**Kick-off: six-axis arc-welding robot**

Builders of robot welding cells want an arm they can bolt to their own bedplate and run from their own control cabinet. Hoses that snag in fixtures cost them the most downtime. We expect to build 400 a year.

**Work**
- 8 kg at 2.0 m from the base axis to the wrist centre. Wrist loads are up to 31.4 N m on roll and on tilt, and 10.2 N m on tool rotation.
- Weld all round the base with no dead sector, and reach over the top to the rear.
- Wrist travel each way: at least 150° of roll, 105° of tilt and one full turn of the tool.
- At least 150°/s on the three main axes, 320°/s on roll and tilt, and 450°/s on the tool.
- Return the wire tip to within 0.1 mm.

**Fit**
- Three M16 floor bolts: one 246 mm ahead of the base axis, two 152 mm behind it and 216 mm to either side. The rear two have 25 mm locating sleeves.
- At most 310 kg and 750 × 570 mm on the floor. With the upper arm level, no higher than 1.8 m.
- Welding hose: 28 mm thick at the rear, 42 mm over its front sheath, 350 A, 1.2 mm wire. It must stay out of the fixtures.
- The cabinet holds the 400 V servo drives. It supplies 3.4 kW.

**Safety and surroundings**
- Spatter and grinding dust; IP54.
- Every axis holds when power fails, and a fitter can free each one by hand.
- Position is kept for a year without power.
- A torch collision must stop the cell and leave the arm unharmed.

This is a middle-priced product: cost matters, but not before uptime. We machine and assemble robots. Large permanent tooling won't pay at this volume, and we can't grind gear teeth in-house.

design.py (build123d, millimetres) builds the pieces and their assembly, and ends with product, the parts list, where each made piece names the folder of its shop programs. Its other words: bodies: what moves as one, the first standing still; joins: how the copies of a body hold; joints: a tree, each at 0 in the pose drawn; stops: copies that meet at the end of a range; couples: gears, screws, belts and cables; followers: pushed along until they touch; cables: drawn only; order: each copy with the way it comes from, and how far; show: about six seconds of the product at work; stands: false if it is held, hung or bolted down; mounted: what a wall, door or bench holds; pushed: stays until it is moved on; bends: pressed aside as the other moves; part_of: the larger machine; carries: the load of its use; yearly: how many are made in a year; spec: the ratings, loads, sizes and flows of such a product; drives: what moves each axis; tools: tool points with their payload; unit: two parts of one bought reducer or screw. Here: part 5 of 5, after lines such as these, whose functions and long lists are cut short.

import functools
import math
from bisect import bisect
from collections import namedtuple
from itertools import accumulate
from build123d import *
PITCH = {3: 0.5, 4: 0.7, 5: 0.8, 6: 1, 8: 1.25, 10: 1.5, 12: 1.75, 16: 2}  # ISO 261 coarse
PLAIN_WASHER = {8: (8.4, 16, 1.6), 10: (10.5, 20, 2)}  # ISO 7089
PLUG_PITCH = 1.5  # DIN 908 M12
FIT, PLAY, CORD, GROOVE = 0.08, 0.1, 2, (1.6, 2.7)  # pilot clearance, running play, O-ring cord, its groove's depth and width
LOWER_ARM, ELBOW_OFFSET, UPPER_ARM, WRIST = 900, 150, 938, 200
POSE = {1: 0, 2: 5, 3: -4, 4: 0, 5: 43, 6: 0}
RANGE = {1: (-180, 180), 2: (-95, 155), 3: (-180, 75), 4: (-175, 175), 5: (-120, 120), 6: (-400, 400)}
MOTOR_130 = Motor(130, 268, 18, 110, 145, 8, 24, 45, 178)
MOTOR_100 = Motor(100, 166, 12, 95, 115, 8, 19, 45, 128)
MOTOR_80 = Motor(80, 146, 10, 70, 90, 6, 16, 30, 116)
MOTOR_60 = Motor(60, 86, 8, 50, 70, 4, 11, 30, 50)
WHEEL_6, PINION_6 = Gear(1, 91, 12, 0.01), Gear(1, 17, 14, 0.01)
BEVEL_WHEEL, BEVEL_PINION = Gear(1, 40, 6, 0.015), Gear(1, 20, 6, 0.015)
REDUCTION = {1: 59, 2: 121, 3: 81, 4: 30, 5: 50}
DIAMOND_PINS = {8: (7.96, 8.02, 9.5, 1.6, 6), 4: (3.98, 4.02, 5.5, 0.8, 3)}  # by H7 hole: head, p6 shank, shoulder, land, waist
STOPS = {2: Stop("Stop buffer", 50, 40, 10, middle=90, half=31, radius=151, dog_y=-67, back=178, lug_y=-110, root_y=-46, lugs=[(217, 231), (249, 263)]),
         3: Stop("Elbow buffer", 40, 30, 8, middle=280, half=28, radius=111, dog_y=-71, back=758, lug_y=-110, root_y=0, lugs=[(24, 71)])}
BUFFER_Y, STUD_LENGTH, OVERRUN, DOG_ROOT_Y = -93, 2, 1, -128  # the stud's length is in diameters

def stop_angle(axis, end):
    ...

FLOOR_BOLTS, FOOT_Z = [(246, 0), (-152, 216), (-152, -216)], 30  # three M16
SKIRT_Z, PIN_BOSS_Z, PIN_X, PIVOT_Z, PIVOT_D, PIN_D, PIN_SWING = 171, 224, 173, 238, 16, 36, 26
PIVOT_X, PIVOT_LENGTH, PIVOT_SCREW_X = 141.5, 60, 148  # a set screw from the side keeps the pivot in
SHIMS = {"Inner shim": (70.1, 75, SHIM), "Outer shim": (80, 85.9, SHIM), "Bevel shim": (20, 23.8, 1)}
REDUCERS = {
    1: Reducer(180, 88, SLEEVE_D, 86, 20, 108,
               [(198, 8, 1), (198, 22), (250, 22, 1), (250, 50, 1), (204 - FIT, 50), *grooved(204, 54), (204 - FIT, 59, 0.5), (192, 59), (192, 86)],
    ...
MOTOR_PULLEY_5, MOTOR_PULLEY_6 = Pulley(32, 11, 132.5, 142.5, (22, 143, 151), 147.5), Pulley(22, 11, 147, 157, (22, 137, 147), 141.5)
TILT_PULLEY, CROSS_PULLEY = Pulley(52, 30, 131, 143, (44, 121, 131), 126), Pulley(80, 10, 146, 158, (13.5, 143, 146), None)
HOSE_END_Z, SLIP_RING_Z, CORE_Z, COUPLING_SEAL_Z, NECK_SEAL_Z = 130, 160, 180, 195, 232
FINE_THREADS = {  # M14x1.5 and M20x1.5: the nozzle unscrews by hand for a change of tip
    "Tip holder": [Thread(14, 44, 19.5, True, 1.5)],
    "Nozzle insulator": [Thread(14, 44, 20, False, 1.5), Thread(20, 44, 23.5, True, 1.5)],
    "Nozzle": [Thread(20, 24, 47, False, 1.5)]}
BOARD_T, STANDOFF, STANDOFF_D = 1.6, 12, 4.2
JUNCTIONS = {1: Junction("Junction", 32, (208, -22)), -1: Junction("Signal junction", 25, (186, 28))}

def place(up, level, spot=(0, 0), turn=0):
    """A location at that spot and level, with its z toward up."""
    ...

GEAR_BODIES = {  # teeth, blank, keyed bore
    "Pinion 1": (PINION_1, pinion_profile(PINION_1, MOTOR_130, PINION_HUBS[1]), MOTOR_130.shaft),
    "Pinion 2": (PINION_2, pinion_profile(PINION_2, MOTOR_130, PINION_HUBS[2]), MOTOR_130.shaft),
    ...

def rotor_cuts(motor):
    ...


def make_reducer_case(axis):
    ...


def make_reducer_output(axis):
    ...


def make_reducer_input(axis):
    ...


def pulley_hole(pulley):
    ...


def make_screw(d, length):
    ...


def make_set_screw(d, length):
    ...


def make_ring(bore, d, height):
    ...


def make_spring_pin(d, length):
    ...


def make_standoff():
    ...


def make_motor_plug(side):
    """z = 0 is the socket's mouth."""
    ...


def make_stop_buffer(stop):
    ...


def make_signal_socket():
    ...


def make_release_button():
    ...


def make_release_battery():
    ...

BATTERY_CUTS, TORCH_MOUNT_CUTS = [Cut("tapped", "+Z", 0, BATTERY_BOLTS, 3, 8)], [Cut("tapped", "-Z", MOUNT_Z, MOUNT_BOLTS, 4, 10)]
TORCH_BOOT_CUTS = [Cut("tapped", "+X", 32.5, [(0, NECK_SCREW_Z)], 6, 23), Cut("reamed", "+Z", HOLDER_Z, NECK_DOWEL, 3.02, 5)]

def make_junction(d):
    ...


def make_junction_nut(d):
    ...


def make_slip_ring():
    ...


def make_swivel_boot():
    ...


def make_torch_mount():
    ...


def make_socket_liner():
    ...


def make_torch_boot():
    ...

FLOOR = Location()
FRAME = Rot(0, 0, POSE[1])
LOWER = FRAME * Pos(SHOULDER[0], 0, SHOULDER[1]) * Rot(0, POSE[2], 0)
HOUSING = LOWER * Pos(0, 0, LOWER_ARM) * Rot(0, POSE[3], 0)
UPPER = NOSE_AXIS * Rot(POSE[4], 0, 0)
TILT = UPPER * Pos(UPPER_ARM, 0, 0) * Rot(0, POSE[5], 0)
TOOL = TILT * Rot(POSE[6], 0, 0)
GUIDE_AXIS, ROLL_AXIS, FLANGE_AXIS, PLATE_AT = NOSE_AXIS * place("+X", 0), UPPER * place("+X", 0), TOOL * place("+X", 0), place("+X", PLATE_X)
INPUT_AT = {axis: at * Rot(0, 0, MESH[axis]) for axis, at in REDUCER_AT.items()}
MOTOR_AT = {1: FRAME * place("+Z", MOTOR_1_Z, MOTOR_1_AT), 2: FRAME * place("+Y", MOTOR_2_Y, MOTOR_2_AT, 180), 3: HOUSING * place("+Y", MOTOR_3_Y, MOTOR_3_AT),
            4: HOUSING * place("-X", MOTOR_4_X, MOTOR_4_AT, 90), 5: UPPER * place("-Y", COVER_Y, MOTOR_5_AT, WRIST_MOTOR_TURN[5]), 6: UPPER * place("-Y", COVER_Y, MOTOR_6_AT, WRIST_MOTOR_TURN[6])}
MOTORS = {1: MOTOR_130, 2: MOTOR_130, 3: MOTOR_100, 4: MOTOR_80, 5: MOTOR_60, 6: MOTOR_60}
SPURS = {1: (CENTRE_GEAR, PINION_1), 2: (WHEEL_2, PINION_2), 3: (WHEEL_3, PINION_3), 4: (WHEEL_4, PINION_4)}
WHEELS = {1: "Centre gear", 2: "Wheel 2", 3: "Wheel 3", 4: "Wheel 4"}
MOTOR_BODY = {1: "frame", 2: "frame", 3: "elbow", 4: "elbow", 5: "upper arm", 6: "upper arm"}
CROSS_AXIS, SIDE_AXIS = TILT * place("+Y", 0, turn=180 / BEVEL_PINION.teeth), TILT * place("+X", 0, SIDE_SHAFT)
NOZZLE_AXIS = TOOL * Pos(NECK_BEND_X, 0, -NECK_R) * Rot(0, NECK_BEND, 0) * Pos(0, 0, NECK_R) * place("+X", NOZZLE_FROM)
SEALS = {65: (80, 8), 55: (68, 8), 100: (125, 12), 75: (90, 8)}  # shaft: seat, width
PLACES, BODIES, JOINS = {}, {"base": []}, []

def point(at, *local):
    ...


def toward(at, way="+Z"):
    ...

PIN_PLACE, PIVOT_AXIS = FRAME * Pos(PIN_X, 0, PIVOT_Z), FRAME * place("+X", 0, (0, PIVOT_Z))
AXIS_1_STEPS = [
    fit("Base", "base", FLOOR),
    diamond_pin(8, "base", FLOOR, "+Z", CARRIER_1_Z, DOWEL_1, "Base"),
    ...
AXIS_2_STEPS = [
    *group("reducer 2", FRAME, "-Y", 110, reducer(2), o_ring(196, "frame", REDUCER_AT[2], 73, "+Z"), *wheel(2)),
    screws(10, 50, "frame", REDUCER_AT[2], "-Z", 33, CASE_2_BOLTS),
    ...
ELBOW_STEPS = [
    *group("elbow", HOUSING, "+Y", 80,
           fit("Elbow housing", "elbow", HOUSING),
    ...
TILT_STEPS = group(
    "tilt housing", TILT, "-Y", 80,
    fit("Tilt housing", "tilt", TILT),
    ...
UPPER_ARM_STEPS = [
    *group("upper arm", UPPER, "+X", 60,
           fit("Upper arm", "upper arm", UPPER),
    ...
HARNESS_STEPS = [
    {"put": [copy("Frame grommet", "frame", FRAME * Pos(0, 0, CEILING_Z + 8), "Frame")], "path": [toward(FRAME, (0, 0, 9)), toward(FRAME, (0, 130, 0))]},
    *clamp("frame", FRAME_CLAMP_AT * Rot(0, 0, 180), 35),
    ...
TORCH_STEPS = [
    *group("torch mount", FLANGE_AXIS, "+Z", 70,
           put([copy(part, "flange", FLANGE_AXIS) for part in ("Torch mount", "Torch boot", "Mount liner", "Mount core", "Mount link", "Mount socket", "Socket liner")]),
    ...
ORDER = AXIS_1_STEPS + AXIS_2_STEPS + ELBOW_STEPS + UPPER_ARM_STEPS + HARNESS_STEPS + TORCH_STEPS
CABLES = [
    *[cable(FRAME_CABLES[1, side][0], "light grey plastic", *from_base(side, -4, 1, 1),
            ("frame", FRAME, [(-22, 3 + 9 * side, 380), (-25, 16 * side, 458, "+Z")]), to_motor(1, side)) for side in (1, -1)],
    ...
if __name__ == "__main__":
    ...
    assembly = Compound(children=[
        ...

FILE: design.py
        PLACES["Reducer 1 output"][0] * make_reducer_output(1),  # Reducer 1 output-1
        PLACES["Reducer 2 case"][0] * make_reducer_case(2),  # Reducer 2 case-1
        PLACES["Reducer 2 input"][0] * make_reducer_input(2),  # Reducer 2 input-1
        PLACES["Reducer 2 output"][0] * make_reducer_output(2),  # Reducer 2 output-1
        PLACES["Reducer 3 case"][0] * make_reducer_case(3),  # Reducer 3 case-1
        PLACES["Reducer 3 input"][0] * make_reducer_input(3),  # Reducer 3 input-1
        PLACES["Reducer 3 output"][0] * make_reducer_output(3),  # Reducer 3 output-1
        PLACES["Reducer 4 case"][0] * make_reducer_case(4),  # Reducer 4 case-1
        PLACES["Reducer 4 input"][0] * make_reducer_input(4),  # Reducer 4 input-1
        PLACES["Reducer 4 output"][0] * make_reducer_output(4),  # Reducer 4 output-1
        PLACES["Reducer 5 case"][0] * make_reducer_case(5),  # Reducer 5 case-1
        PLACES["Reducer 5 input"][0] * make_reducer_input(5),  # Reducer 5 input-1
        PLACES["Reducer 5 output"][0] * make_reducer_output(5),  # Reducer 5 output-1
        PLACES["Release battery"][0] * make_release_battery(),  # Release battery-1
        *(PLACES["Release button"] * make_release_button()),  # Release button
        *(PLACES["Resolver plug"] * make_motor_plug(-1)),  # Resolver plug
        *(PLACES["Screw M3x6"] * make_screw(3, 6)),  # Screw M3x6
        *(PLACES["Screw M3x8"] * make_screw(3, 8)),  # Screw M3x8
        *(PLACES["Screw M3x12"] * make_screw(3, 12)),  # Screw M3x12
        *(PLACES["Screw M4x10"] * make_screw(4, 10)),  # Screw M4x10
        *(PLACES["Screw M4x12"] * make_screw(4, 12)),  # Screw M4x12
        *(PLACES["Screw M4x16"] * make_screw(4, 16)),  # Screw M4x16
        *(PLACES["Screw M4x20"] * make_screw(4, 20)),  # Screw M4x20
        *(PLACES["Screw M4x25"] * make_screw(4, 25)),  # Screw M4x25
        *(PLACES["Screw M5x8"] * make_screw(5, 8)),  # Screw M5x8
        *(PLACES["Screw M5x12"] * make_screw(5, 12)),  # Screw M5x12
        *(PLACES["Screw M5x16"] * make_screw(5, 16)),  # Screw M5x16
        *(PLACES["Screw M5x20"] * make_screw(5, 20)),  # Screw M5x20
        *(PLACES["Screw M5x60"] * make_screw(5, 60)),  # Screw M5x60
        *(PLACES["Screw M6x12"] * make_screw(6, 12)),  # Screw M6x12
        *(PLACES["Screw M6x16"] * make_screw(6, 16)),  # Screw M6x16
        *(PLACES["Screw M6x20"] * make_screw(6, 20)),  # Screw M6x20
        *(PLACES["Screw M6x30"] * make_screw(6, 30)),  # Screw M6x30
        *(PLACES["Screw M6x35"] * make_screw(6, 35)),  # Screw M6x35
        *(PLACES["Screw M6x40"] * make_screw(6, 40)),  # Screw M6x40
        *(PLACES["Screw M6x50"] * make_screw(6, 50)),  # Screw M6x50
        PLACES["Screw M8x16"][0] * make_screw(8, 16),  # Screw M8x16-1
        *(PLACES["Screw M8x25"] * make_screw(8, 25)),  # Screw M8x25
        *(PLACES["Screw M8x30"] * make_screw(8, 30)),  # Screw M8x30
        *(PLACES["Screw M8x40"] * make_screw(8, 40)),  # Screw M8x40
        *(PLACES["Screw M10x40"] * make_screw(10, 40)),  # Screw M10x40
        *(PLACES["Screw M10x45"] * make_screw(10, 45)),  # Screw M10x45
        *(PLACES["Screw M10x50"] * make_screw(10, 50)),  # Screw M10x50
        *(PLACES["Screw M10x160"] * make_screw(10, 160)),  # Screw M10x160
        *(PLACES["Screw M12x40"] * make_screw(12, 40)),  # Screw M12x40
        *(PLACES["Set screw M4x6"] * make_set_screw(4, 6)),  # Set screw M4x6
        *(PLACES["Set screw M5x8"] * make_set_screw(5, 8)),  # Set screw M5x8
        PLACES["Set screw M6x20"][0] * make_set_screw(6, 20),  # Set screw M6x20-1
        *(PLACES["Set screw M8x8"] * make_set_screw(8, 8)),  # Set screw M8x8
        PLACES["Signal junction"][0] * make_junction(JUNCTIONS[-1].d),  # Signal junction-1
        PLACES["Signal junction nut"][0] * make_junction_nut(JUNCTIONS[-1].d),  # Signal junction nut-1
        PLACES["Signal socket"][0] * make_signal_socket(),  # Signal socket-1
        PLACES["Slip ring"][0] * make_slip_ring(),  # Slip ring-1
        PLACES["Socket liner"][0] * make_socket_liner(),  # Socket liner-1
        *(PLACES["Spring pin 3x16"] * make_spring_pin(3, 16)),  # Spring pin 3x16
        *(PLACES["Standoff"] * make_standoff()),  # Standoff
        *(PLACES["Stop buffer"] * make_stop_buffer(STOPS[2])),  # Stop buffer
        PLACES["Swivel boot"][0] * make_swivel_boot(),  # Swivel boot-1
        PLACES["Torch boot"][0] * make_torch_boot(),  # Torch boot-1
        PLACES["Torch mount"][0] * make_torch_mount(),  # Torch mount-1
        *(PLACES["Washer M8"] * make_ring(*PLAIN_WASHER[8])),  # Washer M8
        *(PLACES["Washer M10"] * make_ring(*PLAIN_WASHER[10])),  # Washer M10
    ])

# ================================================================ product
PAINT = "#e6e6e3 paint"
MADE = {  # material, finish: pieces
    ("ductile iron", PAINT): ["Base", "Frame", "Lower arm"],
    ("aluminium A356", PAINT): ["Elbow housing", "Nose", "Upper arm", "Wrist cover", "Tilt housing"],
    ("aluminium 6061-T6", PAINT): ["Bearing cap"],
    ("aluminium 6061-T6", "aluminium"): ["Clamp half"],
    ("case-hardening steel 16MnCr5", "steel"): list(GEAR_BODIES),
    ("alloy steel 42CrMo4", "steel"): ["Pinion shaft", "Flange shaft", "Cross shaft", "Roll shaft"],
    ("steel C45", "steel"): ["Cable sleeve", "Hose sleeve", "Spacer", "Eccentric bush"],
    ("steel C45", "blackened steel"): ["Tool flange"],
    ("steel DC01", "zinc steel"): ["Bottom plate"],
    ("steel DC01", "steel"): ["Bearing retainer"],
    ("aluminium 5052-H32", PAINT): ["Rear cover"],
    ("structural steel S355", PAINT): ["Cable bracket"],
    ("mild steel S235", "black paint"): ["Battery hatch"],
    ("mild steel S235", "zinc steel"): ["Stop pin", "Connector plate", "Clamp plate", "Motor plate"],
    ("rubber NBR", "black rubber"): ["Bottom gasket", "Plate gasket", "Hatch gasket", "Cover gasket"],
    ("acetal (POM)", "black plastic"): ["Hose bush", "Arm bush", "Slot liner"],
    ("phenolic laminate", "black plastic"): ["Insulating disc"],
    ("PC V0", "black plastic"): ["Hood"],
    ("PC V0", PAINT): ["Duct cover"],
    ("PA12", "black plastic"): ["Hose guide", "Sleeve liner"],
    ("brass C360", "nickel"): ["Neck holder", "Tip holder"],
    ("copper", "nickel"): ["Neck conductor", "Nozzle"],
    ("stainless steel 304", "stainless steel"): ["Torch neck"],
    ("FR4", "green plastic"): ["Measuring board", "Brake board"]}
MOTOR_NAMES = {  # name; grams of stator, rotor, brake and resolver
    MOTOR_130: ("AC servo motor 130 frame 400 V 3 kW 11.5 Nm, peak 34 Nm, up to 4500 rpm, with 24 V 22 Nm spring brake and resolver", (9500, 3300, 1600, 250)),
    MOTOR_100: ("AC servo motor 100 frame 400 V 1.2 kW 3.8 Nm, peak 11 Nm, up to 4500 rpm, with 24 V 8 Nm spring brake and resolver", (3200, 1100, 700, 150)),
    MOTOR_80: ("AC servo motor 80 frame 400 V 750 W 2.4 Nm, peak 7 Nm, up to 5000 rpm, with 24 V 2.4 Nm spring brake and resolver", (2100, 650, 300, 50)),
    MOTOR_60: ("AC servo motor 60 frame 400 V 200 W 0.64 Nm, peak 1.9 Nm, up to 6000 rpm, with 24 V 1.5 Nm spring brake and resolver", (850, 220, 90, 15))}
REDUCER_NAMES = {  # name; grams of case, output and input
    1: ("hollow cycloidal reducer 59:1 1080 Nm with main bearings and lip seal", (7000, 12000, 2000)),
    2: ("cycloidal reducer size 160 121:1 1600 Nm with main bearings and lip seal", (8000, 13500, 600)),
    3: ("cycloidal reducer size 42 81:1 412 Nm with main bearings and lip seal", (3000, 3000, 300)),
    4: ("hollow strain wave reducer, bore 57, 30:1 96 Nm with crossed roller bearing", (2200, 1700, 500)),
    5: ("hollow strain wave reducer size 25 50:1 39 Nm with crossed roller bearing", (480, 820, 140))}


def thread(d, start, end, male=False, pitch=None):
    return {"male": male, "d": d, "pitch": pitch or PITCH[d], "from": [0, 0, start], "to": [0, 0, end]}


def threads(cuts):
    return [thread(cut.d, 0, 0) | {"from": point(at), "to": point(at, 0, 0, -cut.depth)}
            for cut in cuts if cut.kind == "tapped" for at in (place(cut.up, cut.level, spot) for spot in cut.spots)]


def bought(name, grams, material="steel", finish=None, tapped=()):
    return {"bought": name, "grams": grams, "material": material, "finish": finish or material} | ({"threads": tapped} if tapped else {})


PIECES = {name: {"folder": name.lower().replace(" ", "_"), "material": material, "finish": finish} for (material, finish), names in MADE.items() for name in names}
PIECES["Nozzle insulator"] = bought("MIG nozzle insulator M14x1.5 to M20x1.5, glass-mica ceramic 750 C", 19, "ceramic", "#dcd8cc paint")
for name, fine in FINE_THREADS.items():
    PIECES[name]["threads"] = [thread(*one) for one in fine]
PIECES["Tip holder"]["threads"].append(thread(6, 60, 50))
for m, (name, grams) in MOTOR_NAMES.items():
    for part, mass in zip(("stator", "rotor", "brake", "resolver"), grams):
        PIECES[f"Motor {m.square} {part}"] = bought(name, mass, finish=PAINT if part == "stator" else None, tapped=threads(rotor_cuts(m)) if part == "rotor" else ())
for axis, (name, grams) in REDUCER_NAMES.items():
    for part, mass in zip(("case", "output", "input"), grams):
        PIECES[f"Reducer {axis} {part}"] = bought(name, mass, finish=PAINT if part == "case" and axis in (2, 3) else None, tapped=threads(getattr(REDUCERS[axis], part + "_cuts")))
for size, name, grams in (("61812", "sealed ball bearing 61812-2RS 60x78x10", 50), ("61820", "ball bearing 61820 100x125x13", 155), ("RA7008", "crossed roller bearing RA7008 70x86x8", 50)):
    PIECES |= {f"Bearing {size} {side} ring": bought(name, grams) for side in ("inner", "outer")}
for pulley, grams in ((MOTOR_PULLEY_5, 25), (MOTOR_PULLEY_6, 15), (TILT_PULLEY, 55), (CROSS_PULLEY, 135)):
    PIECES[f"Pulley {pulley.teeth} teeth"] = bought(f"timing pulley HTD 3M {pulley.teeth} teeth bore {pulley.bore} with {'keyway' if pulley.screw_at else 'pin hole'}", grams, "aluminium", tapped=threads([pulley_hole(pulley)]))
for name in PLACES:
    kind, _, size = name.rpartition(" ")
    if kind in ("Screw", "Set screw", "Dowel", "Washer"):
        PIECES[name] = {"bought": {"Screw": "ISO4762 ", "Set screw": "ISO4026 ", "Dowel": "ISO2338 ", "Washer": "ISO7089 "}[kind] + size}
    elif kind == "Spring pin":
        PIECES[name] = bought(f"slotted spring pin ISO 8752 {size}", 0.55, "spring steel", "blackened steel")
    elif kind == "O-ring":
        PIECES[name] = bought(f"O-ring {int(size) - 2 * CORD}x{CORD} NBR 70", round(int(size) / 80, 1), "rubber NBR", "black rubber")  # drawn as stretched onto its groove
    elif kind == "Lip seal":
        PIECES[name] = bought("radial shaft seal {}x{}x{} FKM".format(size, *SEALS[int(size)]), int(size) // 3, "rubber FKM", "black rubber")
    elif name.startswith("Bearing 690"):
        PIECES[name] = {"bought": "BEARING " + name.split()[1]}
for name, grams in (("Inner shim", 2.2), ("Outer shim", 3), ("Bevel shim", 1)):
    PIECES[name] = bought("precision shim ring {}x{}x{}, from a set in steps of 0.01".format(*SHIMS[name]), grams)
for stop, grams in zip(STOPS.values(), (140, 70)):
    PIECES[stop.buffer] = bought(f"polyurethane stop buffer {stop.d}x{stop.height}, 90 Shore A, bonded to a steel base with stud M{stop.stud}x{STUD_LENGTH * stop.stud}", grams,
                                 "polyurethane rubber", "black rubber", [thread(stop.stud, 0, -STUD_LENGTH * stop.stud, True)])
ROTARY_COUPLING = "MIG hose package rotary end coupling M14x1.5 350 A with two-way slip ring"
BREAKAWAY_MOUNT = "breakaway torch mount 350 A, 8 degrees, with insulated flexible core and collision switch"
PIECES |= {
    "Floor bolt": bought("socket head anchor screw M16 8.8", 85, finish="blackened steel", tapped=[thread(16, 0, -FOOT_Z - 3, True)]) | {"hosted": True},
    "Release button": bought("sealed tactile switch 6x6x13, 24 V 50 mA", 0.4, "PA6", "black plastic"),
    "Release battery": bought("sealed back-up battery 24 V 0.8 Ah NiMH with charger, fuse, foot seal and lead", 400, "ABS", "black plastic"),
    "Button boot": bought("sealing boot for a 6x6 tactile switch", 0.4, "silicone", "black rubber"),
    "Standoff": bought(f"blind self-clinching standoff M3x{STANDOFF}", 1, finish="zinc steel", tapped=[thread(3, STANDOFF, STANDOFF - 6)]),
    "Hood sleeve": bought("headed compression limiter for M6, 4.5 long", 1.8),
    "Frame grommet": bought("slit cable grommet 72, six holes", 30, "rubber NBR", "black rubber"),
    "Arm grommet": bought("slit cable grommet 30, four holes", 13, "rubber NBR", "black rubber"),
    "Harness saddle": bought("split strain-relief saddle with ribbed holes for six cables", 60, "PA6", "black plastic"),
    "Motor plug": bought("keyed and latched angled servo plug 12 mm, 6 pins 630 V 5 A", 6, "PA6", "black plastic"),
    "Resolver plug": bought("keyed and latched angled signal plug 10 mm, 8 pins 60 V 1 A", 5, "PA6", "black plastic"),
    "Guide sleeve": bought("hardened locating sleeve 25x18.5 for M16", 17),
    **{f"Diamond pin {d}": bought(f"hardened diamond locating pin with shoulder, shank {d} p6, head {DIAMOND_PINS[d][0]}", grams) for d, grams in ((8, 5.7), (4, 0.8))},
    "Pivot pin": bought(f"hardened pull-out dowel pin ISO 8735 {PIVOT_D}x{PIVOT_LENGTH}", 87),
    "Pin collar": bought("rubber buffer ring 50x10 for a 35 groove", 12, "rubber NBR", "black rubber"),
    "Earth lug": bought("earth ring terminal DIN 46234 5-6", 2, "copper", "nickel"),
    "Floor washer": {"bought": "ISO7089 M16", "finish": "blackened steel"},
    "End washer": bought("shaft end washer 6.6x28x2.5", 11),
    "Oil plug": bought("screw plug DIN 908 M12x1.5 with sealing ring", 14, finish="blackened steel", tapped=[thread(12, 0, -11, True, PLUG_PITCH)]),
    "Drain elbow": bought("swivel elbow M12x1.5 with sealing ring and tail for 8 mm oil hose", 45, "brass", "nickel", [thread(12, 0, -9, True, PLUG_PITCH)]),
    "Drain valve": bought("oil drain valve M12x1.5 taper with cap and tail for 8 mm oil hose", 35, "brass", "nickel", [thread(12, 0, -11, True, PLUG_PITCH)]),
    "Bevel wheel": bought("hardened and lapped straight bevel gear module 1, 40 teeth, bore 10 with pin hole", 60),
    "Bevel pinion": bought("hardened and lapped straight bevel gear module 1, 20 teeth, bore 10 with pin hole", 16),
    "Belt 5": bought("timing belt HTD 432-3M-9", 10, "rubber CR", "black rubber"),
    "Belt 6": bought("timing belt HTD 696-3M-9", 16, "rubber CR", "black rubber"),
    "Damper": bought("rubber stop buffer 58x58x14", 55, "rubber NBR", "black rubber"),
    "Cable tie": bought("screw-mount cable tie 5 wide", 2, "PA6", "black plastic"),
    "Cuff tie": bought("cable tie 5 wide", 1, "PA6", "black plastic") | {"flexible": True},
    "Power socket": bought("bulkhead socket Han-Modular 16 B, 6 pins 690 V 40 A and 20 pins 500 V 16 A, with earth", 260, "aluminium"),
    "Signal socket": bought("flange socket M23, 12 pins 60 V 7 A", 45, "brass", "nickel"),
    "Battery": bought("lithium primary battery pack 7.2 V 3.6 Ah with fuse, holder and plug-in lead", 70, "ABS", "black plastic", threads(BATTERY_CUTS)),
    "Junction": bought("keyed bulkhead connector M32 with plug and four-hole gland, 28 pins 500 V 10 A", 110, "PA6", "black plastic", [thread(JUNCTIONS[1].d, 0, -12, True, 1.5)]),
    "Junction nut": bought("lock nut M32x1.5", 16, "brass", "nickel", [thread(JUNCTIONS[1].d, 0, 6, False, 1.5)]),
    "Signal junction": bought("keyed bulkhead connector M25 with plug and four-hole gland, 26 pins 60 V 2 A", 65, "PA6", "black plastic", [thread(JUNCTIONS[-1].d, 0, -12, True, 1.5)]),
    "Signal junction nut": bought("lock nut M25x1.5", 12, "brass", "nickel", [thread(JUNCTIONS[-1].d, 0, 6, False, 1.5)]),
    "Hose coupling": bought(ROTARY_COUPLING, 130, "brass", tapped=[thread(14, CORE_Z, CORE_Z + 11, True, 1.5)]),
    "Slip ring": bought(ROTARY_COUPLING, 12, "PA6", "black plastic"),
    "Hose swivel": bought(ROTARY_COUPLING, 135, "brass"),
    "Swivel boot": bought(ROTARY_COUPLING, 15, "silicone", "black rubber"),
    "Torch mount": bought(BREAKAWAY_MOUNT, 270, "aluminium", tapped=threads(TORCH_MOUNT_CUTS)),
    "Torch boot": bought(BREAKAWAY_MOUNT, 160, "aluminium", "black paint", threads(TORCH_BOOT_CUTS)),
    "Mount liner": bought(BREAKAWAY_MOUNT, 9, "PPS-GF40", "black plastic"),
    "Mount core": bought(BREAKAWAY_MOUNT, 29, "brass", tapped=[thread(14, CORE_Z, CORE_Z + 12.5, False, 1.5)]),
    "Mount link": bought(BREAKAWAY_MOUNT, 18, "copper"),
    "Mount socket": bought(BREAKAWAY_MOUNT, 26, "brass"),
    "Socket liner": bought(BREAKAWAY_MOUNT, 4, "PPS-GF40", "black plastic"),
    "Neck sleeve": bought("braided glass-fibre insulating sleeving 12x1, 550 C", 9, "glass cloth", "#dcd8cc paint") | {"flexible": True},
    "Contact tip": bought("MIG contact tip M6 for 1.2 wire", 10, "copper", tapped=[thread(6, 60, 52, True)])}
LINKS = [("base", FLOOR, None), ("frame", FRAME, "+Z"), ("lower arm", LOWER, "+Y"), ("elbow", HOUSING, "+Y"), ("upper arm", UPPER, "+X"), ("tilt", TILT, "+Y"), ("flange", TOOL, "+X")]


def hinge(name, on, moves, at, way="+Z"):
    return {"name": name, "type": "hinge", "on": on, "moves": moves, "at": point(at), "axis": toward(at, way)}


def drive(axis, rated, peak, speed):
    number = 2 if axis in (2, 6) else 1
    return {"joint": f"axis {axis}", "by": [f"Motor {MOTORS[axis].square} {part}-{number}" for part in ("stator", "rotor")], "rated": rated, "peak": peak, "speed": speed, "brake": True}


product = {
    "name": "Six-axis arc welding robot, 8 kg, 2.0 m",
    "yearly": 400,
    "pieces": PIECES,
    "bodies": BODIES,
    # Bearings, dowels, lip seals and standoffs are drawn at their nominal sizes; their grip lies in their tolerance, rubber skin or clinch.
    "joins": JOINS,
    "joints": [
        *[hinge(f"axis {k}", LINKS[k - 1][0], *LINKS[k]) | {"range": [end - POSE[k] for end in RANGE[k]]} for k in RANGE],
        *[hinge(f"input {k}", MOTOR_BODY[k], f"input {k}", INPUT_AT[k]) for k in REDUCERS],
        *[hinge(f"rotor {k}", MOTOR_BODY[k], f"rotor {k}", MOTOR_AT[k], "+Z" if k in SPURS else "-Z") for k in MOTORS],
        hinge("side shaft", "tilt", "side shaft", SIDE_AXIS),
        hinge("cross shaft", "tilt", "cross shaft", CROSS_AXIS),
        hinge("hose swivel", "flange", "hose end", FLANGE_AXIS),
        # The pin swings aside at the base's lug, so that axis 1 reaches 180 degrees both ways before it is stopped.
        hinge("stop pin", "frame", "stop pin", PIN_PLACE, "+X") | {"range": [-PIN_SWING, PIN_SWING]}],
    "followers": [{"joint": "stop pin", "between": ["Stop pin-1", "Base-1"], "pushed": True}],
    "stops": [*[{"joint": "stop pin", "at": way * PIN_SWING, "between": ["Stop pin-1", "Frame-1"]} for way in (1, -1)],
              *[{"joint": f"axis {k}", "at": stop_angle(k, end) - POSE[k], "between": [f"{STOPS[k].buffer}-{end + 1}", lug]}
                for k, lug in ((2, "Frame-1"), (3, "Elbow housing-1")) for end in (0, 1)]],
    "bends": [["Pin collar-1", "Frame-1"]],
    "couples": [
        *[{"follows": f"input {k}", "drive": f"axis {k}", "ratio": REDUCTION[k] * (-1 if k in (3, 5) else 1), "between": [f"Reducer {k} input-1", f"Reducer {k} output-1"], "unit": True} for k in REDUCERS],
        *[{"follows": f"rotor {k}", "drive": f"input {k}", "ratio": -large.teeth / small.teeth, "between": [f"Pinion {k}-1", WHEELS[k] + "-1"]} for k, (large, small) in SPURS.items()],
        {"follows": "rotor 5", "drive": "input 5", "between": ["Pulley 32 teeth-1", "Pulley 52 teeth-1"], "belt": "Belt 5-1"},
        {"follows": "side shaft", "drive": "axis 6", "ratio": -WHEEL_6.teeth / PINION_6.teeth, "between": ["Pinion shaft-1", "Flange shaft-1"]},
        {"follows": "cross shaft", "drive": "side shaft", "ratio": -BEVEL_WHEEL.teeth / BEVEL_PINION.teeth, "between": ["Bevel pinion-1", "Bevel wheel-1"]},
        # The cross shaft lies on axis 5, so rotor 6 also turns with that axis; the couple gives only the share of axis 6
        {"follows": "rotor 6", "drive": "cross shaft", "between": ["Pulley 22 teeth-1", "Pulley 80 teeth-1"], "belt": "Belt 6-1"}],
    # Overall ratios: 135, 145, 135, 74, 81 and 39 to 1. No rating is above the motor's torque at 75 to 80% through a reducer
    # (90% through the belt and two gear pairs of axis 6), or above what the gearing bears.
    "drives": [drive(1, 1080, 2700, 175), drive(2, 1330, 3900, 175), drive(3, 410, 1030, 175), drive(4, 96, 280, 360), drive(5, 39, 98, 360), drive(6, 20, 50, 500) | {"with": "axis 5"}],
    "tools": [{"on": "Tool flange-1", "at": point(TOOL, WRIST, 0, 0), "payload_kg": 8}],
    # Rails, all from the cabinet. Its two-channel stop circuit cuts the first two, and the arc; it leaves the others on:
    #   motor power, six servo drives, 400 V three-phase, 24, 24, 8, 5, 2 and 2 A peak, with earth; motors 1 and 2 on the power socket's 40 A pins;
    #   brake release line, 24 V 3 A, fused at 4 A, from the power socket through the brake board's diodes to all six brakes;
    #   brake service supply, 24 V 3 A, fused at 4 A, on its own pin of the power socket: the six buttons lift the brakes singly from it, also after a stop,
    #     each through its transistor and a relay contact in series; a check line on a further pin shows a failure of either, and the cabinet then won't start;
    #     the release battery is charged from this supply and feeds the buttons through a diode when it is off;
    #   measuring, 24 V 0.2 A and the serial line, from the signal socket to the measuring board, which pulses the resolvers from its 7.2 V battery when this is off.
    # Each motor has a power cable (phases, earth and brake pair) and a screened resolver cable that ends in a latched plug at the measuring board.
    # Motors 1 and 2 are fed directly (1.5 mm2). The two arm cables (21 x 0.75 mm2, and 12 pairs of 0.25 mm2) end at the elbow's junctions, which feed motors 3 to 6.
    # The brake board's outputs join the power cables behind the socket. The base has its own earth lead; the motors' earth cores bond frame, elbow and upper arm.
    # Between the base's saddle and the frame's grommet the harness has 1 m free to twist with axis 1.
    # The hose carries wire, gas, 350 A of welding current and, from the slip ring, the collision switch's pair, which goes to a stop input of the cabinet.
    "cables": CABLES,
    # The belts are endless: they are slipped over their pulleys and tensioned in the motor plates' slots
    "order": ORDER,
    "show": [
        {"move": {"axis 1": -28, "axis 2": 24, "axis 3": 16, "axis 4": 35, "axis 5": -12, "axis 6": -60}, "seconds": 1.5},
        {"move": {"axis 1": 0, "axis 2": 17, "axis 3": 27, "axis 4": 0, "axis 5": -22, "axis 6": 0}, "seconds": 1.3, "steady": True},
        {"move": {"axis 1": 28, "axis 2": 24, "axis 3": 16, "axis 4": -35, "axis 5": -12, "axis 6": 60}, "seconds": 1.3, "steady": True},
        {"move": {"axis 1": 55, "axis 2": -25, "axis 3": -10, "axis 4": 150, "axis 5": -105, "axis 6": -180}, "seconds": 1.5},
        {"move": {f"axis {k}": 0 for k in RANGE}, "seconds": 1.4}],
    "carries": [{"on": ["Tool flange-1"], "newtons": 80}],
    "stands": False,
    "mounted": ["Base-1"],
    "part_of": "robot welding cell",
    "spec": {"grams": 278000,
             "volts": 400, "watts": 3400,  # the motors' rail; the boards see 24 V at most
             "ip": 54,  # that of the upper arm; base and main gear rooms are sealed for IP67
             "loads": [{"joint": f"axis {k}", "newton_metres": limit} for k, limit in ((4, 31.4), (5, 31.4), (6, 10.2))],
             "flows": [{"of": "shielding gas", "bar": 0.5, "in": point(FLANGE_AXIS, 0, 0, HOSE_END_Z + 14), "out": point(NOZZLE_AXIS, 6.5, 0, 68), "bore": 2}]}}
